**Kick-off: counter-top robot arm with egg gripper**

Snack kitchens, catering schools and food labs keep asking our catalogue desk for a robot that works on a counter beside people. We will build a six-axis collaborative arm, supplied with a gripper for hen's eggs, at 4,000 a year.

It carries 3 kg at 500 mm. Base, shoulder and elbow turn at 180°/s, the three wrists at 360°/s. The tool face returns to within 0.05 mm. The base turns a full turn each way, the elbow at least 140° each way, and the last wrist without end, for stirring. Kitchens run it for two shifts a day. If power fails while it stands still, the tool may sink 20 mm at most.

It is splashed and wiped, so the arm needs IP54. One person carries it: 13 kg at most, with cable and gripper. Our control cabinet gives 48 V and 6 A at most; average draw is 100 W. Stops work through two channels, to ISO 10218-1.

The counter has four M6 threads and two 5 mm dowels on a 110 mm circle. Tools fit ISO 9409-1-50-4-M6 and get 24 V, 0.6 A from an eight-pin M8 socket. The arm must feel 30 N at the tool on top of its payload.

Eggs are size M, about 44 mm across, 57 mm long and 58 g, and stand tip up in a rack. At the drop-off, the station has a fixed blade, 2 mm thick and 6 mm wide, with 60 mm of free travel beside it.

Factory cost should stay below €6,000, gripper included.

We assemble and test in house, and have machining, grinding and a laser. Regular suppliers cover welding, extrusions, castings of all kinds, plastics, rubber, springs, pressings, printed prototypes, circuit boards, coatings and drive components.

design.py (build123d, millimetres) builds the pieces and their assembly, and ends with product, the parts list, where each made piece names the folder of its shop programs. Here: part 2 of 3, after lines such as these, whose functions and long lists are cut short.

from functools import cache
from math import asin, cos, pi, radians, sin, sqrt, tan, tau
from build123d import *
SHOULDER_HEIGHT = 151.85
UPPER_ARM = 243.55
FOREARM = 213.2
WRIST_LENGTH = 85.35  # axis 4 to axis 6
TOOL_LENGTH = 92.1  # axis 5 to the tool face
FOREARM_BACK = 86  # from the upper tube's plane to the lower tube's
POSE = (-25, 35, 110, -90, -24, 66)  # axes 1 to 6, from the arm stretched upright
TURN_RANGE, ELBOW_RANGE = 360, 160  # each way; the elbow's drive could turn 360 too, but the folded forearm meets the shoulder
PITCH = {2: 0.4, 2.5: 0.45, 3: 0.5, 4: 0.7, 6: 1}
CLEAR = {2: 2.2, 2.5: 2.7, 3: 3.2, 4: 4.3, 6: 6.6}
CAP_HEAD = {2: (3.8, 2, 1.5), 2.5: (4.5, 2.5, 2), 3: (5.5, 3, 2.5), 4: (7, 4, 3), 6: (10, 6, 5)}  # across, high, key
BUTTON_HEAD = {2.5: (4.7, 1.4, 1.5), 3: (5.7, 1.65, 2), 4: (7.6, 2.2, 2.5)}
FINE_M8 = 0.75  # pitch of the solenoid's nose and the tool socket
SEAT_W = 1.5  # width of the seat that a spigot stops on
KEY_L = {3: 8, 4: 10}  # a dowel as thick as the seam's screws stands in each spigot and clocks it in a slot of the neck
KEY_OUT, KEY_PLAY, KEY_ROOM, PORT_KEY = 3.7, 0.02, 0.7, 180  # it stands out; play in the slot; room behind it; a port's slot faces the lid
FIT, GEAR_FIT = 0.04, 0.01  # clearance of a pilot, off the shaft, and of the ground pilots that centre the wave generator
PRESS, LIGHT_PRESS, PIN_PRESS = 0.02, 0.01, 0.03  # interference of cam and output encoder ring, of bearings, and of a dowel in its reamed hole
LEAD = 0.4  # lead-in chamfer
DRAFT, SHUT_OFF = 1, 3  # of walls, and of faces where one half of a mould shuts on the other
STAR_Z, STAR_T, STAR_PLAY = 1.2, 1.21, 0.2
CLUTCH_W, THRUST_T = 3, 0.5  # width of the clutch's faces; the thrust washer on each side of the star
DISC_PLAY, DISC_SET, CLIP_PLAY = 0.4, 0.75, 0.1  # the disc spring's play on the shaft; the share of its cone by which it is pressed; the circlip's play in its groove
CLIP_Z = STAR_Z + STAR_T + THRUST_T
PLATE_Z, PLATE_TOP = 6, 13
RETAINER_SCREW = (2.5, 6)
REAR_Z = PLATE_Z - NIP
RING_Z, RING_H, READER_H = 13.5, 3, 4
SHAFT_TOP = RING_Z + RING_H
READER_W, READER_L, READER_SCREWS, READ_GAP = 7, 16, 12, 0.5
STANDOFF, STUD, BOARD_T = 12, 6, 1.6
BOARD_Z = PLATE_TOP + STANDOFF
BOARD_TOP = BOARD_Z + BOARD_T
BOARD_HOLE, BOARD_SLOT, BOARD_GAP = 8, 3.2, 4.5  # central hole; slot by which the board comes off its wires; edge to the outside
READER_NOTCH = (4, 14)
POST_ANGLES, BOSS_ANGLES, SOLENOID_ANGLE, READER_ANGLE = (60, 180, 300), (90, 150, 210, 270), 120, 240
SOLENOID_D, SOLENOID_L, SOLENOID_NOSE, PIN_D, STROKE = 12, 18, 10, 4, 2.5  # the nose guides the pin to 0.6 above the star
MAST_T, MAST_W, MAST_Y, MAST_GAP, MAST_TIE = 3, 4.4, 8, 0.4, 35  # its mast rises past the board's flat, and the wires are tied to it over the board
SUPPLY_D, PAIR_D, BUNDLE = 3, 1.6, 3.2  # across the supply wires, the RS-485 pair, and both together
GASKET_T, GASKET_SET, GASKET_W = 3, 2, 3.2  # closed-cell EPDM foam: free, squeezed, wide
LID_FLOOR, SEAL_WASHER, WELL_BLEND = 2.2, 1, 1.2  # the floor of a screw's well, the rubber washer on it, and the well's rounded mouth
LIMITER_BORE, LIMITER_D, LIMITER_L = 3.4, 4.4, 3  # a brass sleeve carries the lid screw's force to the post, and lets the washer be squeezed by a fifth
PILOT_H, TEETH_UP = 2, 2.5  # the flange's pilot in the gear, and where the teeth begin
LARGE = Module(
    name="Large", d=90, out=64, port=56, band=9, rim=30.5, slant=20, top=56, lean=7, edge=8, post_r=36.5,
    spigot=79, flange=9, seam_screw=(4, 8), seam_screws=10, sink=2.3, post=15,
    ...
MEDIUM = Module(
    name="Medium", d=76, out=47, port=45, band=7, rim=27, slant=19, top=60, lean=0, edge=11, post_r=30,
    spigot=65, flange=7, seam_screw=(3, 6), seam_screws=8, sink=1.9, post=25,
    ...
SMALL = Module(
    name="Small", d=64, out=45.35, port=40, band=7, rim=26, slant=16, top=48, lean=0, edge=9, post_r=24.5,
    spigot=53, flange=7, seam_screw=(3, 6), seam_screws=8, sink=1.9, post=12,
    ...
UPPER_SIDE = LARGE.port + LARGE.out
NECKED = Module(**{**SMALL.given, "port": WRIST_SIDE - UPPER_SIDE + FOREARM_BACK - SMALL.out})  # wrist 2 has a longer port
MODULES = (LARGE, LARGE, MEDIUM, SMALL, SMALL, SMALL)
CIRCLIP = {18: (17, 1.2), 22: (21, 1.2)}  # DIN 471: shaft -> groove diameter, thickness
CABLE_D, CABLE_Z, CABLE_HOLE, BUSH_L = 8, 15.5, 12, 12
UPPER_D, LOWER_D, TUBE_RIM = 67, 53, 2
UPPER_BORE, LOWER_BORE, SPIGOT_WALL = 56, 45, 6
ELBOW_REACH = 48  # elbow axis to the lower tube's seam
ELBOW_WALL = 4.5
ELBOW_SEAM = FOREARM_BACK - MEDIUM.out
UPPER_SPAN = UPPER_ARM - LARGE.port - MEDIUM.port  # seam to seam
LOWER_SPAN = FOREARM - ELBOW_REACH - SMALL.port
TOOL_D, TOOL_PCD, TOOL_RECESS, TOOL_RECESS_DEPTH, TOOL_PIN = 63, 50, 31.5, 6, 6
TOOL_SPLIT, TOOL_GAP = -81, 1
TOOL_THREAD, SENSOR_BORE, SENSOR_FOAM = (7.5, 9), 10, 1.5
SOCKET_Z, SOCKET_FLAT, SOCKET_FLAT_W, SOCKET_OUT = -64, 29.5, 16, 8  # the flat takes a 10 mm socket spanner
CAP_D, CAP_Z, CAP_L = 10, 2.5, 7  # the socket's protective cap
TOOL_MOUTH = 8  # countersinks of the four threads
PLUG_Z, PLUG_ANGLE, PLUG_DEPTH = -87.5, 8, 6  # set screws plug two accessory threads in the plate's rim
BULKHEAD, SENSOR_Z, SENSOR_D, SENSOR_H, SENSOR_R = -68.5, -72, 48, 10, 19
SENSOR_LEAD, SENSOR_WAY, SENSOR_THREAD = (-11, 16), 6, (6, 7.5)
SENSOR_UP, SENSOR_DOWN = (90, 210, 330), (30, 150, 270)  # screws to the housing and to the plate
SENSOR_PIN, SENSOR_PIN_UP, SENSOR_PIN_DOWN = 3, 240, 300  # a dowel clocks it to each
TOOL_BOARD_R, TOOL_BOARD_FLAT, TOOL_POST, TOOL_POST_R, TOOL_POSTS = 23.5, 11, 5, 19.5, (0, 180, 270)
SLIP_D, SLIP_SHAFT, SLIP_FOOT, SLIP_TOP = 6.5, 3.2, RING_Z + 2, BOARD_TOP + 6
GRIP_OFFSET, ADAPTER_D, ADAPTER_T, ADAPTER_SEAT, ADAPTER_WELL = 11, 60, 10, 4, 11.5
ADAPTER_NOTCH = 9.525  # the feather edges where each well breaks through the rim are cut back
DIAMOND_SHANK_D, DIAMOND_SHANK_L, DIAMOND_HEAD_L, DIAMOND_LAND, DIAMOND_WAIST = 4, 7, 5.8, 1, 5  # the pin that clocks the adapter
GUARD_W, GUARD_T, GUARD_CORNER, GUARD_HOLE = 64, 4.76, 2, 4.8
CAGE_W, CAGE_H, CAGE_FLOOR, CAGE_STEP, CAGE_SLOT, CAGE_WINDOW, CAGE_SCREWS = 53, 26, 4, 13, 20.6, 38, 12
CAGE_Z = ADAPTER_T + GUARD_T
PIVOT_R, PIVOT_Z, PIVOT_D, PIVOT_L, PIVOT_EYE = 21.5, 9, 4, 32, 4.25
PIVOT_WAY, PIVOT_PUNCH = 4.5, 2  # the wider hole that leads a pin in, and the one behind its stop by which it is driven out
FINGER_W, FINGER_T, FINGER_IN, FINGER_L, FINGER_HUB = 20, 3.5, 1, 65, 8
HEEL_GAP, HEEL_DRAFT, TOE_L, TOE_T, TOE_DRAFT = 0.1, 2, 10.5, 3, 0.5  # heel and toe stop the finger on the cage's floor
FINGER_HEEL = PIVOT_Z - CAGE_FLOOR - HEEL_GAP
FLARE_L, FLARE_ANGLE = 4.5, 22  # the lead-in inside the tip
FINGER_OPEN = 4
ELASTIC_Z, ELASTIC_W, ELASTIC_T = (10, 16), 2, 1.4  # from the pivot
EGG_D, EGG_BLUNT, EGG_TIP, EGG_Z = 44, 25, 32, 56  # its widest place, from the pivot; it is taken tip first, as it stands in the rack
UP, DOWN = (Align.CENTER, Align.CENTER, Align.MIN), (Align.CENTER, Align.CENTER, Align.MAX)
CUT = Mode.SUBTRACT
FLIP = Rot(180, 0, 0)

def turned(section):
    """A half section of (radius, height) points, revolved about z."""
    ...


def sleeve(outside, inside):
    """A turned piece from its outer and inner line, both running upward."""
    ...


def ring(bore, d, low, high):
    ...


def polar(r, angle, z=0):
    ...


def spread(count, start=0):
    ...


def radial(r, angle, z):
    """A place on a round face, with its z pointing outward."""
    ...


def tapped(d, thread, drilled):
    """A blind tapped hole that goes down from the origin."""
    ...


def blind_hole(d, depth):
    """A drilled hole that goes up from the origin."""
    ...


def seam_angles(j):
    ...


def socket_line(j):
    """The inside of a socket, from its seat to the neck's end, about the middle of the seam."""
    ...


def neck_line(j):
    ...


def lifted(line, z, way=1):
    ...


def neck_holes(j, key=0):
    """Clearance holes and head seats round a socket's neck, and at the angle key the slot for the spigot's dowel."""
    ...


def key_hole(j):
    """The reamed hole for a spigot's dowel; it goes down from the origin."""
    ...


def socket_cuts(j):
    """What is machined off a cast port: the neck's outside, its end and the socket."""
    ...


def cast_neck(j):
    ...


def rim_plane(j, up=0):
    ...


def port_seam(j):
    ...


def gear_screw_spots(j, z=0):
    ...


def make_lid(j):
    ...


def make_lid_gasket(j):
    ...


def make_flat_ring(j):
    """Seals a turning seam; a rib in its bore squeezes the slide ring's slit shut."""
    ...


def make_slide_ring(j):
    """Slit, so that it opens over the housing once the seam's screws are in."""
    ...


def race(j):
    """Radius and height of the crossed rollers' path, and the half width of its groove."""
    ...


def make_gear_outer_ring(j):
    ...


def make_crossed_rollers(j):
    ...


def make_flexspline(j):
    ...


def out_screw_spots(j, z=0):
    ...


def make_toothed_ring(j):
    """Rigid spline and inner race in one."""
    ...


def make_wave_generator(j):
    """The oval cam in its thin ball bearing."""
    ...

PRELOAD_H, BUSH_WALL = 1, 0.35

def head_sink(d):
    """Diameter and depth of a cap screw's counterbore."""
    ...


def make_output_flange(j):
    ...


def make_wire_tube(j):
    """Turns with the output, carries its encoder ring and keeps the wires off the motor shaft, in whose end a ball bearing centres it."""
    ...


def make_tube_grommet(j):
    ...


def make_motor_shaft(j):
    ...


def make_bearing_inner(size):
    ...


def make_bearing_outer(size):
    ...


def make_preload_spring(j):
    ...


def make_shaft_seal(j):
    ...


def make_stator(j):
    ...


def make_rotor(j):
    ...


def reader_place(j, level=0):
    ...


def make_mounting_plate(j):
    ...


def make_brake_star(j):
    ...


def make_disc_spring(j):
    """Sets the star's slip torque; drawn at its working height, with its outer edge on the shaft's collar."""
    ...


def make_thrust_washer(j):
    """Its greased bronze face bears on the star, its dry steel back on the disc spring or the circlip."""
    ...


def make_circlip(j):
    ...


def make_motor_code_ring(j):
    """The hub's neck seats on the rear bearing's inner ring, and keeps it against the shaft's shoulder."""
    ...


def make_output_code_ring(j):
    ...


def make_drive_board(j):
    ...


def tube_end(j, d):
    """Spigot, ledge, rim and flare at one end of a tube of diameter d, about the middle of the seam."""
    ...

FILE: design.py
def upper_tube_lines():
    wide = LARGE.spigot / 2 - SPIGOT_WALL
    return (tube_end(LARGE, UPPER_D) + lifted(tube_end(MEDIUM, UPPER_D), UPPER_SPAN, -1),
            [(wide, LARGE.seat), (wide, 8), (UPPER_BORE / 2, 16), (UPPER_BORE / 2, UPPER_SPAN - MEDIUM.seat)])


def lower_tube_lines():
    return tube_end(SMALL, LOWER_D) + lifted(tube_end(SMALL, LOWER_D), LOWER_SPAN, -1), [(LOWER_BORE / 2, SMALL.seat), (LOWER_BORE / 2, LOWER_SPAN - SMALL.seat)]


def arm_tube(lines, near, far, span, key):
    with BuildPart() as tube:
        add(sleeve(*lines))
        for j, z in ((near, near.screw_z), (far, span - far.screw_z)):
            with Locations(*[radial(j.spigot / 2, a, z) for a in seam_angles(j)]):
                Cylinder(j.seam_screw[0] / 2, 8, align=DOWN, mode=CUT)
            add(radial(j.spigot / 2, key, z) * key_hole(j), mode=CUT)
    return tube.part


def make_upper_tube():
    return arm_tube(upper_tube_lines(), LARGE, MEDIUM, UPPER_SPAN, PORT_KEY)


def make_lower_tube():
    return arm_tube(lower_tube_lines(), SMALL, SMALL, LOWER_SPAN, 0)


ELBOW_PORTS = ((MEDIUM, Pos(0, 0, ELBOW_SEAM)), (SMALL, Pos(ELBOW_REACH, 0, 0) * Rot(0, 90, 0)))


@cache
def elbow_bend(hollow):
    """The quarter bend from the elbow's diameter to that of the lower tube's rim, or the room in it."""
    x, z, sections = ELBOW_REACH - SMALL.band / 2, ELBOW_SEAM - MEDIUM.band / 2, []
    for k in range(9):
        a = k * pi / 16
        inner = Vector(x - (x - MEDIUM.r) * cos(a), 0, z - (z - SMALL.r) * sin(a))
        outer = Vector(x - (x + MEDIUM.r) * cos(a), 0, z - (z + SMALL.r) * sin(a))
        across = (inner - outer).normalized()
        wall = ELBOW_WALL + (SMALL.r - SMALL.spigot / 2 + SEAT_W - ELBOW_WALL) * cos(2 * a) ** 2
        plane = Plane((inner + outer) / 2, across, (across.Z, 0, -across.X))
        sections.append(Face(Wire.make_circle((inner - outer).length / 2 - hollow * wall, plane)))
    with BuildPart() as bend:
        loft(sections)
    return bend.part


@cache
def elbow_skin():
    with BuildPart() as skin:
        add(elbow_bend(False))
        for j, seam in ELBOW_PORTS:
            add(seam * cast_neck(j))
    return skin.part


def make_elbow():
    with BuildPart() as elbow:
        add(elbow_skin())
        add(elbow_bend(True), mode=CUT)
        for j, seam in ELBOW_PORTS:
            add(seam * socket_cuts(j), mode=CUT)
            add(seam * neck_holes(j), mode=CUT)
    return elbow.part


# ================================================================ tool flange
def tool_housing_lines():
    r, inside = TOOL_D / 2, lifted(socket_line(SMALL), -SMALL.out)
    return ([(0, SENSOR_Z), (SENSOR_D / 2, SENSOR_Z), (SENSOR_D / 2, SENSOR_Z - 2), (SENSOR_D / 2 + 3, SENSOR_Z - 3), (SENSOR_D / 2 + 3, TOOL_SPLIT),
             (r - 0.3, TOOL_SPLIT), (r, TOOL_SPLIT + 0.3), (r, -SMALL.out - SMALL.band / 2), *lifted(neck_line(SMALL), -SMALL.out)],
            [(0, BULKHEAD), (inside[0][0], BULKHEAD), *inside])


def make_tool_housing():
    with BuildPart() as housing:
        add(sleeve(*tool_housing_lines()))
        with Locations(radial(SOCKET_FLAT, 90, SOCKET_Z)):
            Box(SOCKET_FLAT_W, TOOL_D, 5, align=UP, mode=CUT)
            Cylinder(8 / 2, 6, align=DOWN, mode=CUT)
        for d, spots in ((CLEAR[3], [polar(SENSOR_R, a) for a in SENSOR_UP]), (2, [polar(TOOL_POST_R, a) for a in TOOL_POSTS]), (SENSOR_WAY, [SENSOR_LEAD]),
                         (SENSOR_PIN - PIN_PRESS, [polar(SENSOR_R, SENSOR_PIN_UP)])):
            with Locations(*[(p[0], p[1], BULKHEAD) for p in spots]):
                Cylinder(d / 2, BULKHEAD - SENSOR_Z, align=DOWN, mode=CUT)
        add(Pos(0, 0, -SMALL.out) * neck_holes(SMALL), mode=CUT)
    return housing.part


SENSOR_FOOT = SENSOR_Z - SENSOR_H
SENSOR_GRIP = 3
SENSOR_PIN_DEPTH = KEY_L[SENSOR_PIN] / 2 + KEY_ROOM
SENSOR_PINS = (polar(SENSOR_R, SENSOR_PIN_DOWN, SENSOR_FOOT), polar(SENSOR_R, SENSOR_PIN_UP, SENSOR_Z))


def make_force_sensor():
    """A six-axis strain gauge cell between the tool housing and the tool plate; its 100 N leave the arm's 30 N over the moving payload"""
    with BuildPart() as cell:
        add(ring(SENSOR_BORE, SENSOR_D - FIT, SENSOR_FOOT, SENSOR_Z))
        chamfer(cell.edges().filter_by(GeomType.CIRCLE), 0.3)
        with Locations(*[polar(SENSOR_R, a, SENSOR_Z) for a in SENSOR_UP]):
            Hole(3 / 2, 6.5)
        with Locations(*[polar(SENSOR_R, a, SENSOR_Z) for a in SENSOR_DOWN]):
            CounterBoreHole(CLEAR[3] / 2, 3.1, SENSOR_H - SENSOR_GRIP)
        with Locations(*SENSOR_PINS):
            Cylinder((SENSOR_PIN + KEY_PLAY) / 2, 2 * SENSOR_PIN_DEPTH, mode=CUT)
    return cell.part


def make_sensor_gasket():
    """Soft closed-cell foam, which takes next to no load off the sensor."""
    return ring(SENSOR_D + 7, TOOL_D - 1, 0, SENSOR_FOAM)


def tool_plate_lines():
    r, face, back, recess = TOOL_D / 2, -TOOL_LENGTH, TOOL_SPLIT - TOOL_GAP, TOOL_RECESS / 2
    pilot, top = (SENSOR_BORE - FIT) / 2, back + PILOT_H
    return ([(0, face + TOOL_RECESS_DEPTH), (recess, face + TOOL_RECESS_DEPTH), (recess, face + 0.8), (recess + 0.8, face), (r - 1, face), (r, face + 1), (r, back - 0.3), (r - 0.3, back)],
            [(0, top), (pilot - LEAD, top), (pilot, top - LEAD), (pilot, back)])


def tool_screw_spots(z=0):
    return [polar(TOOL_PCD / 2, a, z) for a in spread(4, 45)]


def make_tool_plate():
    with BuildPart() as plate:
        add(sleeve(*tool_plate_lines()))
        with Locations(*tool_screw_spots(-TOOL_LENGTH)):
            for d, depth in zip((6, 6 - PITCH[6]), TOOL_THREAD):
                Cylinder(d / 2, depth, align=UP, mode=CUT)
            Cone(TOOL_MOUTH / 2, 0, TOOL_MOUTH / 2, align=UP, mode=CUT)
        add(Pos(SENSOR_PINS[0]) * FLIP * blind_hole(SENSOR_PIN - PIN_PRESS, SENSOR_PIN_DEPTH), mode=CUT)
        with Locations((0, TOOL_PCD / 2, -TOOL_LENGTH)):
            add(blind_hole(TOOL_PIN, TOOL_RECESS_DEPTH), mode=CUT)
        with Locations(*[polar(SENSOR_R, a, SENSOR_FOOT) for a in SENSOR_DOWN]):
            add(tapped(3, *SENSOR_THREAD), mode=CUT)
        with Locations(*[radial(TOOL_D / 2, a, PLUG_Z) for a in (-PLUG_ANGLE, PLUG_ANGLE)]):
            add(tapped(4, PLUG_DEPTH, PLUG_DEPTH + 2), mode=CUT)
    return plate.part


def make_tool_socket():
    """M8, eight pins, IEC 61076-2-104."""
    with BuildPart() as socket:
        add(turned([(0, -5), (4, -5), (4, 0), (4, SOCKET_OUT - 0.5), (3.5, SOCKET_OUT), (2.9, SOCKET_OUT), (2.9, 3), (0, 3)]))
        with BuildSketch():
            RegularPolygon(5, 6, major_radius=False, rotation=30)
        extrude(amount=2)
        with Locations((0, 0, 3), *[polar(1.9, a, 3) for a in spread(7)]):
            Cylinder(0.3, 4, align=UP)
    return socket.part


def make_socket_cap():
    with BuildPart() as cap:
        Cylinder(CAP_D / 2, CAP_L, align=UP)
        fillet(cap.edges().sort_by(Axis.Z)[-1], 2)
        Cylinder(8 / 2, SOCKET_OUT - CAP_Z, align=UP, mode=CUT)
    return cap.part


def make_tool_board():
    with BuildPart() as board:
        with BuildSketch():
            Circle(TOOL_BOARD_R)
            with Locations((0, TOOL_BOARD_FLAT)):
                Rectangle(TOOL_D, TOOL_BOARD_R, align=(Align.CENTER, Align.MIN), mode=CUT)
            with Locations(*[polar(TOOL_POST_R, a) for a in TOOL_POSTS]):
                Circle(CLEAR[2] / 2, mode=CUT)
        extrude(amount=BOARD_T)
    return board.part


# ================================================================ egg gripper
def cage_screw_spots(y=0, z=0):
    return [(sx * CAGE_SCREWS / 2, y + sy * CAGE_SCREWS / 2, z) for sx in (-1, 1) for sy in (-1, 1)]


def adapter_line():
    r, pilot = ADAPTER_D / 2, (TOOL_RECESS - FIT) / 2
    return [(pilot - 0.5, -3), (pilot, -2.5), (pilot, 0), (r - 0.5, 0), (r, 0.5), (r, ADAPTER_T - 0.5), (r - 0.5, ADAPTER_T)]


def make_adapter():
    """Mates with ISO 9409-1-50-4-M6."""
    with BuildPart() as adapter:
        add(turned([(0, -3), *adapter_line(), (0, ADAPTER_T)]))
        with Locations(*tool_screw_spots(ADAPTER_T)):
            CounterBoreHole(CLEAR[6] / 2, ADAPTER_WELL / 2, ADAPTER_T - ADAPTER_SEAT)
        with BuildSketch(Plane.XY.offset(ADAPTER_SEAT)):
            with PolarLocations(ADAPTER_D / 2, 4, 45):
                Rectangle(ADAPTER_D - TOOL_PCD, ADAPTER_NOTCH)
        extrude(amount=ADAPTER_T, mode=CUT)
        with Locations((0, TOOL_PCD / 2, ADAPTER_T)):
            Hole((DIAMOND_SHANK_D - PIN_PRESS) / 2)
        with Locations(*cage_screw_spots(-GRIP_OFFSET, ADAPTER_T)):
            Hole(4 / 2)
    return adapter.part


def make_guard_plate():
    with BuildPart() as plate:
        with BuildSketch():
            RectangleRounded(GUARD_W, GUARD_W, GUARD_CORNER)
            with Locations(*cage_screw_spots()):
                Circle(GUARD_HOLE / 2, mode=CUT)
        extrude(amount=GUARD_T)
    return plate.part


def pivot_places():
    """The middle of each finger's pin, with z toward the side from which it is pressed in."""
    return [Rot(0, 0, a) * Pos(PIVOT_R, 0, PIVOT_Z) * Rot(-90, 0, 0) for a in spread(4)]


def make_finger_cage():
    with BuildPart() as cage:
        Box(CAGE_W, CAGE_W, CAGE_H, align=UP)
        for z, width in ((CAGE_FLOOR, CAGE_SLOT), (CAGE_STEP, CAGE_WINDOW)):
            with Locations((0, 0, z)):
                Box(width, CAGE_W, CAGE_H, align=UP, mode=CUT)
                Box(CAGE_W, width, CAGE_H, align=UP, mode=CUT)
        with Locations(*cage_screw_spots(0, CAGE_FLOOR)):
            Hole(CLEAR[4] / 2)
        for pivot in pivot_places():
            add(pivot * Pos(0, 0, CAGE_W / 2) * FLIP * blind_hole(PIVOT_WAY, (CAGE_W - PIVOT_L) / 2), mode=CUT)
            add(pivot * Pos(0, 0, PIVOT_L / 2) * FLIP * blind_hole(PIVOT_D - PIN_PRESS, PIVOT_L), mode=CUT)
        with Locations(*pivot_places()):
            Cylinder(PIVOT_PUNCH / 2, CAGE_W, mode=CUT)
    return cage.part


def make_egg():
    with BuildPart() as egg:
        with BuildSketch(Plane.XZ):
            with BuildLine():
                EllipticalCenterArc((0, 0), EGG_D / 2, EGG_TIP, start_angle=270, arc_size=90)
                EllipticalCenterArc((0, 0), EGG_D / 2, EGG_BLUNT, start_angle=0, arc_size=90)
                Line((0, EGG_BLUNT), (0, -EGG_TIP))
            make_face()
        revolve(axis=Axis.Z)
    return egg.part


@cache
def finger_blank():
    """About its pivot, with x outward. The mould parts on the blade's inner face."""
    parting = Plane.YZ.offset(-FINGER_IN)
    with BuildPart() as finger:
        with BuildSketch(parting) as blade:
            with Locations((0, FINGER_HUB / 2 - 1)):
                Rectangle(FINGER_W - 0.4, FINGER_L - FINGER_HUB / 2 + 1, align=(Align.CENTER, Align.MIN))
            fillet(blade.vertices().group_by(Axis.Y)[-1], 8)
        extrude(amount=FINGER_T, taper=2 * DRAFT)
        with BuildSketch(parting) as hub:
            with Locations((0, -FINGER_HEEL)):
                Rectangle(FINGER_W, FINGER_HEEL + FINGER_HUB / 2, align=(Align.CENTER, Align.MIN))
        extrude(hub.sketch, FINGER_HUB / 2 + FINGER_IN, taper=HEEL_DRAFT)
        extrude(hub.sketch, FINGER_IN - FINGER_HUB / 2, taper=HEEL_DRAFT)
        with BuildSketch(parting) as toe:
            with Locations((0, -FINGER_HEEL)):
                Rectangle(FINGER_W - 4, TOE_T, align=(Align.CENTER, Align.MIN))
        extrude(toe.sketch, FINGER_IN - TOE_L, taper=TOE_DRAFT)
        with BuildSketch(parting.offset(FINGER_T)) as ridges:  # they keep the elastic bands in place
            with Locations(*[(0, z + side * (ELASTIC_W / 2 + 0.75)) for z in ELASTIC_Z for side in (-1, 1)]):
                Rectangle(FINGER_W - 2, 1.2)
        extrude(ridges.sketch, 1, taper=5)
    return finger.part


@cache
def finger_moulding():
    """With the hollow that cups the egg, and the flare that leads it in"""
    with BuildPart() as finger:
        add(finger_blank())
        add(Pos(-PIVOT_R, 0, EGG_Z) * Rot(0, 0, 90) * make_egg(), mode=CUT)
        with BuildSketch(Plane.XZ) as flare:
            Polygon((-FINGER_IN, FINGER_L - FLARE_L), (FLARE_L * tan(radians(FLARE_ANGLE)) - FINGER_IN, FINGER_L), (-FINGER_IN, FINGER_L), align=None)
        extrude(flare.sketch, FINGER_W, both=True, mode=CUT)
    return finger.part


def make_finger():
    with BuildPart() as finger:
        add(finger_moulding())
        Cylinder(PIVOT_EYE / 2, FINGER_W + 2, rotation=(90, 0, 0), mode=CUT)
    return finger.part


def make_elastic_band():
    """Drawn stretched to twice its length; two of them press each finger on the egg with 1.7 N."""
    back, half = PIVOT_R - FINGER_IN + FINGER_T - 0.1, FINGER_W / 2 - 0.3
    with BuildPart() as band:
        with BuildSketch() as inside:
            Polygon(*[tuple(Vector(back, side * half).rotate(Axis.Z, a))[:2] for a in spread(4) for side in (-1, 1)], align=None)
        with BuildSketch() as loop:
            offset(inside.sketch, ELASTIC_T)
            add(inside.sketch, mode=CUT)
        extrude(loop.sketch, ELASTIC_W / 2, both=True)
    return band.part


# ================================================================ standard parts
@cache
def make_screw(d, length, button=False):
    across, high, key = (BUTTON_HEAD if button else CAP_HEAD)[d]
    r = across / 2
    head = [(r, 0.15 * high), (0.9 * r, 0.42 * high), (0.7 * r, 0.76 * high), (0.45 * r, high)] if button else [(r, 0.9 * high), (0.9 * r, high)]
    with BuildPart() as screw:
        add(turned([(0, -length), (0.38 * d, -length), (d / 2, 0.12 * d - length), (d / 2, 0), (r, 0), *head, (0, high)]))
        with BuildSketch(Plane.XY.offset(high)):
            RegularPolygon(key / 2, 6, major_radius=False)
        extrude(amount=-0.55 * high, mode=CUT)
    return screw.part


@cache
def make_standoff(d, length, stud, flats):
    with BuildPart() as post:
        with BuildSketch():
            RegularPolygon(flats / 2, 6, major_radius=False)
        extrude(amount=length)
        Cylinder(d / 2, stud, align=DOWN)
        with Locations((0, 0, length)):
            Hole(d / 2, stud + 0.5)
    return post.part


def make_set_screw(d, length):
    with BuildPart() as screw:
        Cylinder(d / 2, length, align=DOWN)
        chamfer(screw.edges().sort_by(Axis.Z)[0], 0.12 * d)
        with BuildSketch():
            RegularPolygon(d / 4, 6, major_radius=False)
        extrude(amount=-0.4 * d, mode=CUT)
    return screw.part


def make_dowel(d, length):
    with BuildPart() as pin:
        Cylinder(d / 2, length, align=UP)
        chamfer(pin.edges().filter_by(GeomType.CIRCLE), 0.1 * d)
    return pin.part


def make_diamond_pin():
    """Its head, below the origin, bears on two lands along x only: it clocks the adapter, and leaves the centring to the pilot. It is pressed in to its shoulder."""
    r, land, waist = TOOL_PIN / 2, DIAMOND_LAND / 2, DIAMOND_WAIST / 2
    head, shank = r - KEY_PLAY / 2, DIAMOND_SHANK_D / 2
    with BuildPart() as pin:
        add(turned([(0, -DIAMOND_HEAD_L), (head - LEAD, -DIAMOND_HEAD_L), (head, 2 * LEAD - DIAMOND_HEAD_L), (head, 0),
                    (shank, 0), (shank, DIAMOND_SHANK_L - LEAD), (shank - LEAD, DIAMOND_SHANK_L), (0, DIAMOND_SHANK_L)]))
        with BuildSketch():
            Circle(TOOL_PIN)
            Polygon((r, -land), (r, land), (0, waist), (-r, land), (-r, -land), (0, -waist), align=None, mode=CUT)
        extrude(amount=-DIAMOND_HEAD_L, mode=CUT)
    return pin.part


# ================================================================ where everything stands
ONTO_PORT = Location(Plane((0, 0, 0), (0, 0, 1), (1, 0, 0)))  # swaps a module's axis and its port's
AXIS_1 = Pos(0, 0, SHOULDER_HEIGHT) * Rot(0, 0, POSE[0])
AXIS_2 = AXIS_1 * Pos(UPPER_SIDE, 0, 0) * ONTO_PORT * Rot(0, 0, -POSE[1])
AXIS_3 = AXIS_2 * Pos(UPPER_ARM, 0, 0) * Rot(0, 0, 180)
ELBOW = AXIS_3 * Pos(0, 0, -FOREARM_BACK) * Rot(0, 0, 180 - POSE[2])
AXIS_4 = ELBOW * Pos(FOREARM, 0, 0) * Rot(0, 180, 0)
AXIS_5 = AXIS_4 * Rot(0, 0, POSE[3]) * Pos(0, 0, -SMALL.out - NECKED.port) * ONTO_PORT
AXIS_6 = AXIS_5 * Rot(0, 0, POSE[4]) * Pos(0, 0, -WRIST_LENGTH) * ONTO_PORT
TOOL = AXIS_6 * Rot(0, 0, POSE[5])
TOOL_FACE = TOOL * Pos(0, 0, -TOOL_LENGTH) * Rot(0, 180, 0)
CAGE = TOOL_FACE * Pos(0, -GRIP_OFFSET, CAGE_Z)
FINGERS = [CAGE * Rot(0, 0, a) * Pos(PIVOT_R, 0, PIVOT_Z) for a in spread(4)]
AXES = (AXIS_1, AXIS_2, AXIS_3, AXIS_4, AXIS_5, AXIS_6)
OUTPUTS = [axis * Rot(0, 0, turn) for axis, turn in zip(AXES, (-POSE[0], POSE[1], 180 - POSE[2], *POSE[3:]))]
TURNING_SEAMS = [out * Pos(0, 0, -j.out) for out, j in zip(OUTPUTS, MODULES)]
FIXED_SEAMS = [AXIS_2 * port_seam(LARGE), AXIS_3 * port_seam(MEDIUM), ELBOW * ELBOW_PORTS[1][1], AXIS_4 * port_seam(SMALL)]
SEAMS = list(zip((*MODULES, LARGE, MEDIUM, SMALL, SMALL), TURNING_SEAMS + FIXED_SEAMS))
SEAM_KEYS = (0, 0, 0, 0, 0, 0, PORT_KEY, PORT_KEY, 0, PORT_KEY)
HERE = Location()


def housed(j, *places):
    """Places in each housing of one size."""
    return [axis * place for axis, size in zip(AXES, MODULES) if size is j for place in places or [HERE]]


def on_output(j, *places):
    return [out * place for out, size in zip(OUTPUTS, MODULES) if size is j for place in places or [HERE]]


def in_all(places):
    return [axis * place for axis, j in zip(AXES, MODULES) for place in places(j)]


def seam_screw_places(d):
    return [seam * radial(j.head_r, a, j.screw_z) for j, seam in SEAMS if j.seam_screw[0] == d for a in seam_angles(j)]


def seam_pin_places(d):
    return [seam * radial(j.spigot / 2 + KEY_OUT - KEY_L[d], key, j.screw_z) for (j, seam), key in zip(SEAMS, SEAM_KEYS) if j.seam_screw[0] == d]


def posts(j, z):
    return [Rot(0, 0, a) * Pos(j.post_r, 0, z) * Rot(0, 0, 30) for a in POST_ANGLES]


def placed(piece, places):
    return [place * piece for place in places]


def module_copies(j):
    """Every piece that belongs to one size of joint, at its places."""
    front = Pos(0, 0, j.gear_z + PILOT_H - j.bearing[3])
    rear, steady = Pos(0, 0, REAR_Z), Pos(0, 0, SHAFT_TOP - j.steady[3])
    seam = on_output(j, Pos(0, 0, -j.out))
    return {
        "lid": placed(make_lid(j), housed(j)),
        "lid gasket": placed(make_lid_gasket(j), housed(j, Location(rim_plane(j)) * Pos(GASKET_SET / 2 * tan(radians(j.slant)), 0))),
        "lid post": placed(make_standoff(3, j.post, STUD, 5.5), housed(j, *posts(j, BOARD_TOP))),
        "flat ring": placed(make_flat_ring(j), seam),
        "slide ring": placed(make_slide_ring(j), seam),
        "gear outer ring": placed(make_gear_outer_ring(j), housed(j)),
        "crossed rollers": placed(make_crossed_rollers(j), housed(j)),
        "flexspline": placed(make_flexspline(j), housed(j)),
        "toothed ring": placed(make_toothed_ring(j), on_output(j)),
        "wave generator": placed(make_wave_generator(j), housed(j)),
        "gear screw": placed(make_screw(*j.gear_screw), housed(j, *[Pos(p) * FLIP for p in gear_screw_spots(j, j.gear_seat - j.gear_grip)])),
        "output flange": placed(make_output_flange(j), on_output(j)),
        "flange screw": placed(make_screw(*j.out_screw), on_output(j, *[Pos(p) * FLIP for p in out_screw_spots(j, j.face + head_sink(j.out_screw[0])[1])])),
        "wire tube": placed(make_wire_tube(j), on_output(j)),
        "tube grommet": placed(make_tube_grommet(j), on_output(j, Pos(0, 0, j.face))),
        "motor shaft": placed(make_motor_shaft(j), housed(j)),
        "bearing inner": placed(make_bearing_inner(j.bearing), housed(j, front)),
        "bearing outer": placed(make_bearing_outer(j.bearing), housed(j, front)),
        "rear bearing inner": placed(make_bearing_inner(j.rear), housed(j, rear)),
        "rear bearing outer": placed(make_bearing_outer(j.rear), housed(j, rear)),
        "steady bearing inner": placed(make_bearing_inner(j.steady), housed(j, steady)),
        "steady bearing outer": placed(make_bearing_outer(j.steady), housed(j, steady)),
        "preload spring": placed(make_preload_spring(j), housed(j, front * Pos(0, 0, -PRELOAD_H))),
        "shaft seal": placed(make_shaft_seal(j), housed(j, Pos(0, 0, j.gear_seat))),
        "stator": placed(make_stator(j), housed(j)),
        "rotor": placed(make_rotor(j), housed(j)),
        "mounting plate": placed(make_mounting_plate(j), housed(j)),
        "brake star": placed(make_brake_star(j), housed(j, Pos(0, 0, STAR_Z))),
        "disc spring": placed(make_disc_spring(j), housed(j, Pos(0, 0, j.collar_top))),
        "thrust washer": placed(make_thrust_washer(j), housed(j, Pos(0, 0, STAR_Z) * FLIP, Pos(0, 0, STAR_Z + STAR_T))),
        "circlip": placed(make_circlip(j), housed(j, Pos(0, 0, CLIP_Z))),
        "motor encoder ring": placed(make_motor_code_ring(j), housed(j)),
        "output encoder ring": placed(make_output_code_ring(j), on_output(j)),
        "drive board": placed(make_drive_board(j), housed(j, Pos(0, 0, BOARD_Z))),
    }


# ================================================================ the product: pieces, bodies, joints, order
LINKS = ("base", "shoulder link", "upper arm", "forearm", "wrist 1 link", "wrist 2 link", "tool")
JOINTS = ("base turn", "shoulder", "elbow", "wrist 1", "wrist 2", "wrist 3")
HOUSINGS = ("Large housing-1", "Large housing-2", "Medium housing-1", "Small housing-1", "Necked housing-1", "Small housing-2")
RETAINERS = ("Large bearing retainer-1", "Large bearing retainer-2", *(f"Small bearing retainer-{n}" for n in range(1, 5)))
HOUSING_LINK, OUTPUT_LINK = (1, 2, 2, 3, 4, 5), (0, 1, 3, 4, 5, 6)  # axes 1 and 2 stand on their outputs
TUBE_SEAMS = {"Upper tube-1": (6, 7), "Lower tube-1": (8, 9)}
SENSE = (1, -1, -1, 1, 1, 1)  # of each axis along its module's z
GREY, BLUE, BRIGHT = "#6b6c6e paint", "#a3c6e0 plastic", "aluminium"
GEAR_PARTS = ("gear outer ring", "crossed rollers", "flexspline", "toothed ring", "wave generator")


def at(frame, *point):
    return [round(v, 3) for v in (frame * Pos(*point or (0, 0, 0))).position]


def way(frame, *direction):
    return [round(v, 6) for v in (frame * Pos(*direction)).position - frame.position]


def run_of(name, first, count):
    return [f"{name}-{first + n + 1}" for n in range(count)]


def own(k, role, count=1):
    """The copies in joint k of a piece that belongs to its size."""
    return run_of(f"{MODULES[k].name} {role}", MODULES[:k].count(MODULES[k]) * count, count)


def one(k, role):
    return own(k, role)[0]


def common(k, name, count=1):
    """The copies in joint k of a piece that all sizes share."""
    return run_of(name, k * count, count)


def made(name, material, finish, **more):
    return {name: {"folder": name.lower().replace(" ", "_"), "material": material, "finish": finish, **more}}


def bought(name, sold_as, material=None, finish=None, grams=None, **more):
    return {name: {key: value for key, value in dict(bought=sold_as, material=material, finish=finish, grams=grams, **more).items() if value is not None}}


def thread(male, d, start, depth, pitch=None):
    return {"male": male, "d": d, "pitch": pitch or PITCH[d], "from": list(start), "to": [start[0], start[1], start[2] + depth]}


def standoff_entry(name, d, length, stud):
    return bought(name, f"hexagon standoff M{d} x {length}, male-female", "brass", "nickel", threads=[thread(True, d, (0, 0, 0), -stud), thread(False, d, (0, 0, length), -stud - 0.5)])

def module_pieces(j):
    n = j.name
    gear = f"strain wave reducer, hat unit {j.gear} with crossed roller bearing, 100 to 1, peak {j.peak} N m, momentary {j.momentary} N m"
    motor = f"frameless torque motor {j.stator} x {j.stack}, bore {j.rotor_bore}, {j.motor_torque} N m, 48 V"
    rear, steady = ("thin ball bearing {} ZZ MC5, {} x {} x {}".format(*size) for size in (j.rear, j.steady))  # MC5: 13 to 20 microns of radial play, of which the one pressed ring takes 8
    pieces = {
        **made(f"{n} housing", "aluminium A380", GREY),
        **made(f"{n} lid", "PC-ABS", BLUE),
        **made(f"{n} lid gasket", "foam", "black rubber"),
        **made(f"{n} flat ring", "rubber NBR", "black rubber"),
        **made(f"{n} seam band", "rubber NBR", "black rubber"),
        **made(f"{n} slide ring", "PTFE", "#c9cacc plastic", flexible=True),
        **made(f"{n} output flange", "steel C45", "steel"),
        **made(f"{n} wire tube", "stainless steel 304", "stainless steel"),
        **made(f"{n} motor shaft", "alloy steel 42CrMo4", "steel"),
        **made(f"{n} mounting plate", "aluminium 6061-T6", BRIGHT),
        **made(f"{n} brake star", "spring steel", "blackened steel"),
        **made(f"{n} drive board", "FR4", "green"),
        **standoff_entry(f"{n} lid post", 3, j.post, STUD),
        **bought(f"{n} gear screw", "ISO4762 M{}x{}".format(*j.gear_screw)),
        **bought(f"{n} flange screw", "ISO4762 M{}x{}".format(*j.out_screw)),
        **bought(f"{n} tube grommet", f"polyamide sleeve grommet for a {j.tube[2]} mm bore", "PA6", "black plastic"),
        **bought(f"{n} bearing inner", f"BEARING {j.bearing[0]}"),
        **bought(f"{n} bearing outer", f"BEARING {j.bearing[0]}"),
        **bought(f"{n} rear bearing inner", rear, "bearing steel", "steel"),
        **bought(f"{n} rear bearing outer", rear, "bearing steel", "steel"),
        **bought(f"{n} steady bearing inner", steady, "bearing steel", "steel"),
        **bought(f"{n} steady bearing outer", steady, "bearing steel", "steel"),
        **bought(f"{n} preload spring", f"wave washer for a {j.bearing[2]} mm bearing, free height 2, {j.preload} N at {PRELOAD_H}", "spring steel", "blackened steel", 0.5),
        **bought(f"{n} shaft seal", f"shaft seal {j.land} x {j.seal[0]} x {j.seal[1]}, NBR", "rubber NBR", "black rubber", 2),
        **bought(f"{n} stator", motor, "electrical steel", "copper", sum(j.motor_grams[:2])),
        **bought(f"{n} rotor", motor, "steel", "nickel", j.motor_grams[2]),
        **bought(f"{n} disc spring", f"disc spring {j.disc[0]} x {j.star_seat + DISC_PLAY} x {j.disc[1]}, free height {sum(j.disc[1:]):g}, {j.clutch} N at {j.disc[1] + j.disc_rise:g}",
                 "spring steel", "blackened steel"),
        **bought(f"{n} thrust washer", f"thrust washer {j.star_seat} x {j.star_seat + 2 * CLUTCH_W} x {THRUST_T}, bronze on steel, greased", "steel", "bronze"),
        **bought(f"{n} circlip", f"shaft circlip DIN 471 {j.star_seat} x {CIRCLIP[j.star_seat][1]}", "spring steel", "blackened steel", flexible=True),
        **bought(f"{n} motor encoder ring", f"magnetic encoder ring {j.code_d}, bore {j.nose} H6, necked hub for bonding", "steel", "black plastic"),
        **bought(f"{n} output encoder ring", f"magnetic encoder ring {j.code_d}, bore {j.tube[1]} H6, press-on hub, absolute 18 bit", "steel", "black plastic"),
    }
    for role, grams in zip(GEAR_PARTS, j.gear_grams):
        pieces.update(bought(f"{n} {role}", gear, "alloy steel", "bright steel", grams))
    pieces[f"{n} toothed ring"]["threads"] = [thread(False, j.out_screw[0], p, 6) for p in out_screw_spots(j, j.gear_z)]
    return pieces


def all_pieces():
    solenoid = "tubular pull solenoid 48 V, 2 W, 12 x 18, stroke 2.5, with guide nose and return spring"
    slip = f"capsule slip ring {SLIP_D} mm, 4 circuits, 48 V 2 A"
    return {
        **made("Base", "aluminium 6061-T6", BRIGHT),
        **made("Upper tube", "aluminium 6061-T6", BRIGHT),
        **made("Lower tube", "aluminium 6061-T6", BRIGHT),
        **made("Elbow", "aluminium A356", GREY),
        **made("Necked housing", "aluminium A380", GREY),
        **module_pieces(LARGE), **module_pieces(MEDIUM), **module_pieces(SMALL),
        **bought("Brake solenoid", solenoid, "steel", "zinc steel", 11, threads=[thread(True, 8, (0, 0, 0), -SOLENOID_NOSE, FINE_M8)]),
        **bought("Brake pin", solenoid, "hardened steel", "steel", 2.5),
        **bought("Brake pin spring", solenoid, "spring steel", "steel", 0.05, flexible=True),
        **bought("Encoder reader", "magnetic encoder reader, SSI, 3.3 V 30 mA, with leads", "plastic", "#5a4034 plastic", 1.5),
        **made("Wire guard", "PA6-GF30", "black plastic"),
        **made("Tie post", "PA6", "black plastic"),
        **made("Large bearing retainer", "spring steel", "blackened steel"),
        **made("Small bearing retainer", "spring steel", "blackened steel"),
        **bought("Retainer screw", "ISO7380 M{}x{}".format(*RETAINER_SCREW)),
        **bought("Guard screw", "ISO4762 M3x6"),
        **bought("Plate screw", "ISO4762 M3x12"),
        **bought("Reader screw", "ISO4762 M2x12"),
        **standoff_entry("Board standoff", 3, STANDOFF, STUD),
        **bought("Lid sleeve", f"compression limiter {LIMITER_BORE} x {LIMITER_D} x {LIMITER_L}, knurled, heat-set", "brass", "brass"),
        **bought("Lid screw seal", f"sealing washer {LIMITER_D} x 6 x {SEAL_WASHER}, EPDM", "rubber EPDM", "black rubber"),
        **bought("Lid screw", "ISO7380 M3x8", finish="stainless steel"),
        **bought("Seam screw M4", "ISO7380 M4x8"),
        **bought("Seam screw M3", "ISO7380 M3x6"),
        **bought("Seam pin 4", f"ISO2338 4x{KEY_L[4]}"),
        **bought("Seam pin 3", f"ISO2338 3x{KEY_L[3]}"),
        **bought("Slip ring body", slip, "plastic", "black plastic", 2),
        **bought("Slip ring rotor", slip, "plastic", "gold", 1),
        **bought("Slip ring grommet", f"rubber grommet for an {BOARD_HOLE} mm hole, bore {SLIP_D - 0.3:g}", "rubber NBR", "black rubber"),
        **bought("Slip ring sleeve", "silicone sleeve 3 x 5.2 x 5", "silicone", "white rubber"),
        **bought("Cable bush", f"rubber sleeve grommet for a {CABLE_HOLE} mm hole and an {CABLE_D} mm cable", "rubber NBR", "#8d8d8a rubber"),
        **bought("Cable clip", f"P-clip {CABLE_D} x 12, rubber lined", "zinc steel", "zinc steel", 5),
        **bought("Lead clip", "P-clip 3 x 9, rubber lined", "zinc steel", "zinc steel", 1.5),
        **bought("Lead clip screw", "ISO4762 M3x6"),
        **bought("Base screw", "ISO7380 M4x6"),
        **made("Tool housing", "aluminium 6061-T6", BRIGHT),
        **made("Tool plate", "aluminium 7075-T6", BRIGHT),
        **made("Sensor gasket", "foam", "#a9aaac rubber"),
        **made("Tool board", "FR4", "green"),
        **bought("Force sensor", "six-axis force and torque sensor 48 x 10, 100 N, 10 N m, overload 500 N, 3.3 V serial", "aluminium", "black paint", 40,
                 threads=[thread(False, 3, polar(SENSOR_R, a, SENSOR_Z), -6.5) for a in SENSOR_UP]),
        **bought("Sensor screw", "ISO7380 M3x8"),
        **bought("Sensor pin", f"ISO2338 {SENSOR_PIN}x{KEY_L[SENSOR_PIN]}"),
        **bought("Tool socket", "circular connector M8 A, 8 pins, panel, front mount with its seal, IP67, 30 V, 1.5 A", "brass", "nickel", 5,
                 threads=[thread(True, 8, (0, 0, 0), -5, FINE_M8), thread(True, 8, (0, 0, SOCKET_OUT), CAP_Z - SOCKET_OUT, 1)]),
        **bought("Socket cap", "protective screw cap for an M8 connector", "PA6", "#b9babd plastic", threads=[thread(False, 8, (0, 0, 0), SOCKET_OUT - CAP_Z, 1)]),
        **standoff_entry("Tool standoff", 2, TOOL_POST, 3),
        **bought("Tool board screw", "ISO4762 M2x4"),
        **made("Gripper adapter", "aluminium 6061-T6", BRIGHT),
        **made("Guard plate", "aluminium 5052-H32", BRIGHT),
        **made("Finger cage", "aluminium 6061-T6", BRIGHT),
        **made("Finger", "PA6-GF30", "#4b4c4f plastic"),
        **bought("Finger pin", f"ISO2338 {PIVOT_D}x{PIVOT_L}"),
        **bought("Adapter dowel", f"diamond locating pin, head {TOOL_PIN} f7 x {DIAMOND_HEAD_L}, shank {DIAMOND_SHANK_D} m6 x {DIAMOND_SHANK_L}, ground", "hardened steel", "steel"),
        **bought("Adapter screw", "ISO4762 M6x10"),
        **bought("Cage screw", "ISO4762 M4x16"),
        **bought("Elastic band", f"rubber band, 25 across when slack, {ELASTIC_W} x {ELASTIC_T}", "rubber NR", "#b99b6b rubber", flexible=True),
        **bought("Rim set screw", "ISO4026 M4x4", finish="blackened steel"),
        **bought("Egg", "hen's egg, size M", "egg", "#c68a5a paint", 58, prop=True),
    }


def seam_screws(s):
    j = SEAMS[s][0]
    before = sum(other.seam_screws for other, _ in SEAMS[:s] if other.seam_screw == j.seam_screw)
    return run_of(f"Seam screw M{j.seam_screw[0]}", before, j.seam_screws)


def seam_pin(s):
    d = SEAMS[s][0].seam_screw[0]
    return f"Seam pin {d}-{sum(j.seam_screw[0] == d for j, _ in SEAMS[:s + 1])}"


def all_bodies():
    bodies = {link: [] for link in LINKS}
    for k, j in enumerate(MODULES):
        front, rear = one(k, "bearing outer"), one(k, "rear bearing outer")
        bodies[LINKS[HOUSING_LINK[k]]] += [
            HOUSINGS[k], rear, RETAINERS[k], *common(k, "Retainer screw", 3), *own(k, "lid post", 3), *own(k, "gear screw", j.gear_screws), f"Tie post-{k + 1}" if k < 5 else "Slip ring body-1",
            *[one(k, role) for role in ("lid", "lid gasket", *GEAR_PARTS[:3], "shaft seal", "stator", "mounting plate", "drive board")],
            *common(k, "Brake solenoid"), *common(k, "Brake pin spring"), *common(k, "Encoder reader", 2), *common(k, "Reader screw", 2), *common(k, "Plate screw", 4),
            *common(k, "Wire guard"), *common(k, "Guard screw"), *common(k, "Board standoff", 3), *common(k, "Lid sleeve", 3), *common(k, "Lid screw seal", 3), *common(k, "Lid screw", 3)]
        bodies[LINKS[OUTPUT_LINK[k]]] += [
            front, *own(k, "flange screw", j.seam_screws), *seam_screws(k), seam_pin(k),
            *[one(k, role) for role in ("toothed ring", "output flange", "wire tube", "steady bearing inner", "tube grommet", "preload spring", "output encoder ring", "flat ring", "slide ring")]]
        bodies[f"{JOINTS[k]} rotor"] = [one(k, role) for role in ("motor shaft", "bearing inner", "rear bearing inner", "steady bearing outer", "rotor", "wave generator",
                                                                  "disc spring", "circlip", "motor encoder ring")] + own(k, "thrust washer", 2)
        bodies[f"{JOINTS[k]} brake star"] = own(k, "brake star")
        bodies[f"{JOINTS[k]} brake pin"] = common(k, "Brake pin")
    bodies["base"] += ["Base-1"]
    bodies["upper arm"] += ["Upper tube-1", "Large seam band-1", "Medium seam band-1", *seam_screws(6), *seam_screws(7), seam_pin(6), seam_pin(7)]
    bodies["forearm"] += ["Elbow-1", "Lower tube-1", "Small seam band-1", "Small seam band-2", *seam_screws(8), *seam_screws(9), seam_pin(8), seam_pin(9)]
    bodies["wrist 2 link"] += ["Slip ring grommet-1"]
    bodies["tool"] += [copy for name, count in {
        "Tool housing": 1, "Tool plate": 1, "Force sensor": 1, "Sensor gasket": 1, "Sensor screw": 6, "Sensor pin": 2, "Tool socket": 1, "Socket cap": 1, "Tool board": 1, "Tool standoff": 3, "Tool board screw": 3,
        "Slip ring rotor": 1, "Slip ring sleeve": 1, "Rim set screw": 2, "Gripper adapter": 1, "Adapter dowel": 1, "Adapter screw": 4, "Guard plate": 1, "Finger cage": 1, "Cage screw": 4, "Finger pin": 4,
        "Elastic band": 2, "Egg": 1}.items() for copy in run_of(name, 0, count)]
    return bodies | {f"finger {n}": [f"Finger-{n}"] for n in range(1, 5)}


def all_joins():
    joins = [["Cable bush-1", "Base-1", "press"], ["Slip ring grommet-1", one(5, "drive board"), "snap"], ["Slip ring body-1", "Slip ring grommet-1", "press"],
             ["Slip ring sleeve-1", one(5, "wire tube"), "press"], ["Slip ring rotor-1", "Slip ring sleeve-1", "press"],
             ["Adapter dowel-1", "Gripper adapter-1", "press"], *[[pin, "Finger cage-1", "press"] for pin in run_of("Finger pin", 0, 4)],
             ["Sensor pin-1", "Tool plate-1", "press"], ["Sensor pin-2", "Tool housing-1", "press"], *[[seam_pin(s), tube, "press"] for tube, seams in TUBE_SEAMS.items() for s in seams]]
    for k in range(6):
        shaft, tube = one(k, "motor shaft"), one(k, "wire tube")
        joins += [[one(k, "stator"), HOUSINGS[k], "glue"], [one(k, "shaft seal"), HOUSINGS[k], "press"], [one(k, "rotor"), shaft, "glue"],
                  [one(k, "wave generator"), shaft, "press"], [one(k, "circlip"), shaft, "snap"], [one(k, "motor encoder ring"), shaft, "glue"],
                  *[[one(k, role), shaft, "press"] for role in ("bearing inner", "rear bearing inner", "steady bearing outer")],
                  *[[limiter, one(k, "lid"), "press"] for limiter in common(k, "Lid sleeve", 3)], [seam_pin(k), one(k, "output flange"), "press"],
                  [tube, one(k, "output flange"), "glue"], [one(k, "tube grommet"), tube, "press"], [one(k, "output encoder ring"), tube, "press"]]
    return joins + [[f"Tie post-{k + 1}", one(k, "drive board"), "snap"] for k in range(5)]


def all_joints():
    joints = []
    for k, (name, axis) in enumerate(zip(JOINTS, AXES)):
        limit = ELBOW_RANGE if name == "elbow" else TURN_RANGE
        joints.append({"name": name, "type": "hinge", "on": LINKS[k], "moves": LINKS[k + 1], "at": at(axis, 0, 0, race(MODULES[k])[1]), "axis": way(axis, 0, 0, SENSE[k]),
                       **({"range": [-limit - POSE[k], limit - POSE[k]]} if k < 5 else {})})
    for k, (name, axis, j) in enumerate(zip(JOINTS, AXES, MODULES)):
        link = LINKS[HOUSING_LINK[k]]
        joints.append({"name": f"{name} motor", "type": "hinge", "on": link, "moves": f"{name} rotor", "at": at(axis), "axis": way(axis, 0, 0, SENSE[k])})
        joints.append({"name": f"{name} slip clutch", "type": "hinge", "on": f"{name} rotor", "moves": f"{name} brake star", "at": at(axis, 0, 0, STAR_Z + STAR_T / 2),
                       "axis": way(axis, 0, 0, 1), "holds_by": [own(k, "thrust washer", 2)[0], one(k, "brake star")]})
        joints.append({"name": f"{name} brake", "type": "slide", "on": link, "moves": f"{name} brake pin", "at": at(axis, *polar(j.pin_r, SOLENOID_ANGLE, PLATE_TOP)),
                       "axis": way(axis, 0, 0, -1), "range": [0, STROKE]})
    return joints + [{"name": f"finger {n + 1}", "type": "hinge", "on": "tool", "moves": f"finger {n + 1}", "at": at(f), "axis": way(f, 0, 1, 0), "range": [0, FINGER_OPEN]} for n, f in enumerate(FINGERS)]


def put(copies, frame, direction=(0, 0, 1), travel=110):
    return {"put": [copies] if isinstance(copies, str) else copies, "from": way(frame, *direction), "travel": travel}


def pin_step(s):
    return put(seam_pin(s), SEAMS[s][1], polar(1, SEAM_KEYS[s]), 12)


def module_steps(k):
    """One joint, built, wired and tested on the bench. The shaft comes in its plate and bearing, and the plate's register keeps the magnets off the stator;
    then the wave generator goes onto its flat in plain sight."""
    j, name, below = MODULES[k], JOINTS[k], (0, 0, -1)
    top = lambda copies: put(copies, AXES[k])
    under = lambda copies: put(copies, AXES[k], below)
    front, rear, steady = ([one(k, f"{role} inner"), one(k, f"{role} outer")] for role in ("bearing", "rear bearing", "steady bearing"))
    lower, upper = own(k, "thrust washer", 2)
    return [
        {"group": f"{name} lid", "steps": [{"put": own(k, "lid")}, top(common(k, "Lid sleeve", 3)), top(common(k, "Lid screw seal", 3))]},
        {"group": f"{name} plate", "steps": [
            {"put": own(k, "mounting plate")}, under(rear), under(RETAINERS[k]), under(common(k, "Retainer screw", 3)), top(common(k, "Wire guard")), top(common(k, "Guard screw"))]},
        {"group": f"{name} shaft", "steps": [
            {"put": own(k, "motor shaft")}, under(own(k, "rotor")), top(steady), *map(top, (own(k, "disc spring"), lower, own(k, "brake star"), upper, own(k, "circlip"))),
            top(f"@{name} plate"), top(own(k, "motor encoder ring"))]},
        {"group": f"{name} flange", "steps": [{"put": own(k, "output flange")}, pin_step(k), top(own(k, "wire tube")), top(own(k, "preload spring")), under(own(k, "tube grommet"))]},
        {"group": f"{name} module", "steps": [
            {"put": [HOUSINGS[k]]}, under(own(k, "shaft seal")), top(own(k, "stator")), top(f"@{name} shaft"), top(common(k, "Plate screw", 4)), top(common(k, "Board standoff", 3)),
            under([one(k, role) for role in GEAR_PARTS[:4]]), under(own(k, "gear screw", j.gear_screws)), under(own(k, "wave generator")),
            under(front), under(f"@{name} flange"), under(own(k, "flange screw", j.seam_screws)),
            top(own(k, "output encoder ring")), *map(top, common(k, "Encoder reader", 2)), top(common(k, "Reader screw", 2)),
            top([*common(k, "Brake solenoid"), *common(k, "Brake pin"), *common(k, "Brake pin spring")]), top(own(k, "drive board")), top(own(k, "lid post", 3)),
            *map(top, common(k, "Tie post") if k < 5 else ("Slip ring sleeve-1", "Slip ring grommet-1", ["Slip ring body-1", "Slip ring rotor-1"])),
            *map(under, () if k else ("Lead clip-1", "Lead clip screw-1"))]},
    ]


def seam_steps(s):
    j, seam = SEAMS[s]
    return [put(screw, seam, polar(1, a), 12) for screw, a in zip(seam_screws(s), seam_angles(j))]


def assembly_order():
    back = (0, 0, -1)
    chain = [("@base turn module", 0, 1), ("@shoulder module", 1, 1), ("@upper tube", 6, 1), ("@elbow module", 7, -1), ("Elbow-1", 2, -1), ("@lower tube", 8, 1),
             ("@wrist 1 module", 9, -1), ("@wrist 2 module", 3, -1), ("@wrist 3 module", 4, -1), ("@tool flange", 5, -1)]
    sensor_screws = run_of("Sensor screw", 0, 6)
    fingers = [step for n, f in enumerate(FINGERS) for step in (put(f"Finger-{n + 1}", f, (1, 0, 0), 20), put(f"Finger pin-{n + 1}", f, (0, 1, 0), 50))]
    return [
        *[step for k in range(6) for step in module_steps(k)],
        *[{"group": name, "steps": [{"put": [tube]}, *map(pin_step, seams)]} for name, (tube, seams) in zip(("upper tube", "lower tube"), TUBE_SEAMS.items())],
        {"group": "tool housing", "steps": [{"put": ["Tool housing-1"]}, put("Sensor pin-2", TOOL, back, 20)]},
        {"group": "tool flange", "steps": [
            {"put": ["Tool plate-1"]}, *[put(f"Rim set screw-{n + 1}", TOOL, polar(1, a), 12) for n, a in enumerate((-PLUG_ANGLE, PLUG_ANGLE))],
            *[put(copies, TOOL) for copies in ("Sensor pin-1", "Force sensor-1", sensor_screws[:3], "Sensor gasket-1", "@tool housing", sensor_screws[3:], run_of("Tool standoff", 0, 3))],
            *[put(copy, TOOL, (0, 1, 0), 20) for copy in ("Tool socket-1", "Socket cap-1")], put("Tool board-1", TOOL), put(run_of("Tool board screw", 0, 3), TOOL)]},
        {"put": ["Base-1"]}, put("Cable bush-1", HERE, (-1, 0, 0), 20), put("Cable clip-1", HERE), put(run_of("Base screw", 0, 3), HERE),
        *[step for copy, s, side in chain for step in (put(copy, SEAMS[s][1], (0, 0, side), 20), *seam_steps(s))],
        *[put(copies, AXES[k], travel=45) for k in range(6) for copies in (own(k, "lid gasket"), f"@{JOINTS[k]} lid", common(k, "Lid screw", 3))],
        *[{"put": own(k, role), "in_place": "opened"} for k in range(6) for role in ("slide ring", "flat ring")],  # the rubber rings are closed, and stretched over the housings
        *[{"put": [band], "in_place": "opened"} for band in ("Large seam band-1", "Medium seam band-1", "Small seam band-1", "Small seam band-2")],
        {"group": "adapter", "steps": [{"put": ["Gripper adapter-1"]}, put("Adapter dowel-1", CAGE, back, 20)]},
        {"group": "gripper", "steps": [{"put": ["Finger cage-1"]}, *fingers, *[put(band, CAGE, travel=90) for band in run_of("Elastic band", 0, 2)]]},  # pinned on the bench press
        *[put(copies, CAGE, travel=90) for copies in ("@adapter", run_of("Adapter screw", 0, 4), "Guard plate-1", "@gripper", run_of("Cage screw", 0, 4))],
        put("Egg-1", CAGE, travel=50),  # it swings the sprung fingers open itself
    ]


# ================================================================ wiring
CABINET_AMPS, TOOL_AMPS = 6, 0.5  # the supply's limit; the tool board's share
SUPPLY_PAIRS = 4  # together they bear all that the cabinet can give
SUPPLY_NETS, BUS_NETS = (("+48V", "red"), ("GND", "black")), (("BUS_A", "white"), ("BUS_B", "grey"))
JACKET_END, TAPE_IN = 20, 35  # behind the clip; from the upper tube's ends
LEAD_LENGTHS = {"Large": (78, 23, 45, 40), "Medium": (74, 23, 40, 36), "Small": (63, 23, 36, 32)}  # motor, brake, motor encoder, output encoder
MOTOR_WIRE = {"Large": (20, 4.2), "Medium": (22, 2.5), "Small": (24, 1.4)}  # AWG, amps
# From tie to tube mouth, a whole turn twists the wires over 108 mm in a large joint and 88 mm in a wrist: 3330 and 4070 degrees a metre, where AWG26 bears 3950 and AWG28 4400.
SUPPLY_WIRE = {"Large": 26, "Medium": 26, "Small": 28}  # AWG
ALIKE = "the sockets of shaft and port have the same pins, so a swap does no harm"
PLUG_TOP = {"Large": 47, "Medium": 49, "Small": 39}  # height at which the motor's leads arch over to their plug
ARCH_TOP = 43.5  # and supply and bus to theirs


class Strand:
    """One of the two harnesses that run side by side from board to board."""

    def __init__(self, **sizes):
        vars(self).update(sizes)


# shaft, port: its sockets. side: its place beside the other one. post, mast: where it lies under their ties. inline: the plug pair at which the robot cable comes off.
# Free lengths: arch from the tie post to its plug, rise from the mast to its plug, turn from the tie post to the next hold in joints 1 to 5, tube in the upper arm, drop in the base.
SUPPLY = Strand(name="Supply", d=SUPPLY_D, shaft="J1", port="J2", side=0.8, post=(0, 0.9), mast=MAST_Y - 3.4, inline={"by": "Micro-Fit 2x4", "at": [0, 20, 60], "row": [0, 1, 0]},
                arch={"Large": 31, "Medium": 29, "Small": 21}, rise={"Large": 22, "Medium": 22, "Small": 19}, turn=(200, 155, 340, 140, 128), tube=(100, 75, 95), drop=47)
BUS = Strand(name="Bus", d=PAIR_D, shaft="J8", port="J9", side=-1.5, post=(0.7, -1.4), mast=MAST_Y - 5.8, inline={"by": "Micro-Fit 2", "at": [0, 20, 47], "row": [0, 1, 0]},
             arch={"Large": 26, "Medium": 26, "Small": 29}, rise={"Large": 28, "Medium": 28, "Small": 25}, turn=(200, 158, 340, 140, 130), tube=(100, 75, 95), drop=57)


def plug(k, ref, **more):
    return {"board": one(k, "drive board"), "ref": ref, **more}


def lead(copy, place, pitch):
    """Wires that leave a bought unit along the place's z, side by side along its y."""
    return {"on": copy, "by": "lead", "at": at(place), "out": way(place, 0, 0, 1), "row": way(place, 0, 1, 0), "pitch": pitch}


def straight_through(nets, gauge, amps):
    return [[net, f"a.{pin}", f"b.{pin}", f"AWG{gauge} {colour} PTFE flex", amps] for pin, (net, colour) in enumerate(nets, 1)]


def strand_wires(strand, j, amps):
    """The supply's fine wires, or the RS-485 pair."""
    if strand is BUS:
        return straight_through(BUS_NETS, 28, 0.05)
    return straight_through(SUPPLY_PAIRS * SUPPLY_NETS, SUPPLY_WIRE[j.name], round(amps / SUPPLY_PAIRS, 2))


def amps_from(k):
    """What joint k and all beyond it may draw together."""
    return min(sum(MOTOR_WIRE[j.name][1] for j in MODULES[k:]) + TOOL_AMPS, CABINET_AMPS)


def sensor_wires(name):
    return straight_through((("+3V3", "red"), ("GND", "black"), (f"{name}_CLK", "yellow"), (f"{name}_DATA", "white")), 30, 0.03)


def twisted(*via):
    return {"via": list(via), "cover": "twisted"}


def harness(name, after, a, b, via, wires, **more):
    return {"name": name, "after": after, "ends": {"a": a, "b": b}, "runs": [twisted("a", *via, "b")], "wires": wires, **more}


def module_harnesses(k):
    """The leads of motor, brake and encoders, which come up past the board's edge."""
    j, axis, name, after = MODULES[k], AXES[k], JOINTS[k].capitalize(), own(k, "lid post", 3)[0]
    motor, brake, *readers = LEAD_LENGTHS[j.name]
    gap, solenoid = j.board_flat + 2.5, axis * Pos(polar(j.pin_r, SOLENOID_ANGLE, PLATE_TOP + SOLENOID_L))
    harnesses = [
        harness(f"{name} motor", after, lead(one(k, "stator"), axis * radial(j.stator / 2 - 1.6, -14, j.stack_top + 0.9), 1.5), plug(k, "J3"),
                [motor, at(axis, gap + 1, -7, j.stack_top + 2), at(axis, gap + 2, -7.5, 6), at(axis, gap, -7.5, BOARD_TOP + 4), at(axis, gap - 5, -7.5, PLUG_TOP[j.name])],
                straight_through((("PHASE_U", "blue"), ("PHASE_V", "yellow"), ("PHASE_W", "green")), *MOTOR_WIRE[j.name])),
        harness(f"{name} brake", after, lead(f"Brake solenoid-{k + 1}", solenoid, 2), plug(k, "J4"), [brake, at(solenoid, 7, 0, 9)], straight_through((("+48V_BRAKE", "red"), ("BRAKE", "black")), 28, 0.05))]
    for level, (kind, ref, side) in enumerate((("MOTOR", "J5", -3.2), ("OUTPUT", "J6", 3.2))):
        frame, notch = axis * Rot(0, 0, READER_ANGLE), j.r - BOARD_GAP - READER_NOTCH[0] + 2
        start = axis * reader_place(j, level) * Pos(READER_W, side, READER_H / 2) * Rot(0, 90, 0)
        harnesses.append(harness(f"{name} {kind.lower()} encoder", after, lead(common(k, "Encoder reader", 2)[level], start, 0.8), plug(k, ref),
                                 [readers[level], at(frame, notch, side, BOARD_TOP), at(frame, notch - 3, side, BOARD_TOP + 10)], sensor_wires(kind)))
    return harnesses


def down_the_shaft(k, strand):
    """Through the wire tube, side by side as they go on into the next link."""
    side = strand.side * MODULES[k].tube[2] / 5.5 * (1 if JOINTS[k] == "elbow" else -1)
    return [at(OUTPUTS[k], 0, side, z) for z in (RING_Z, MODULES[k].face - 1)]


def up_the_port(k, strand):
    """In at the window, up past the board's flat to the guard's mast, and over to its plug."""
    j = MODULES[k]
    return [at(AXES[k], j.board_flat + 3, strand.side + 1, 0), at(AXES[k], j.board_flat + 2, strand.mast, PLATE_TOP + 5), f"mast {k}", strand.rise[j.name], at(AXES[k], j.board_flat - 3, strand.mast, ARCH_TOP - 2)]


def mast_tie(k, strand, **more):
    return {f"mast {k}": {"tie": f"Wire guard-{k + 1}", "at": at(AXES[k], MODULES[k].board_flat + MAST_GAP + MAST_T / 2, strand.mast, MAST_TIE), "along": way(AXES[k], 0, 0, 1), **more}}
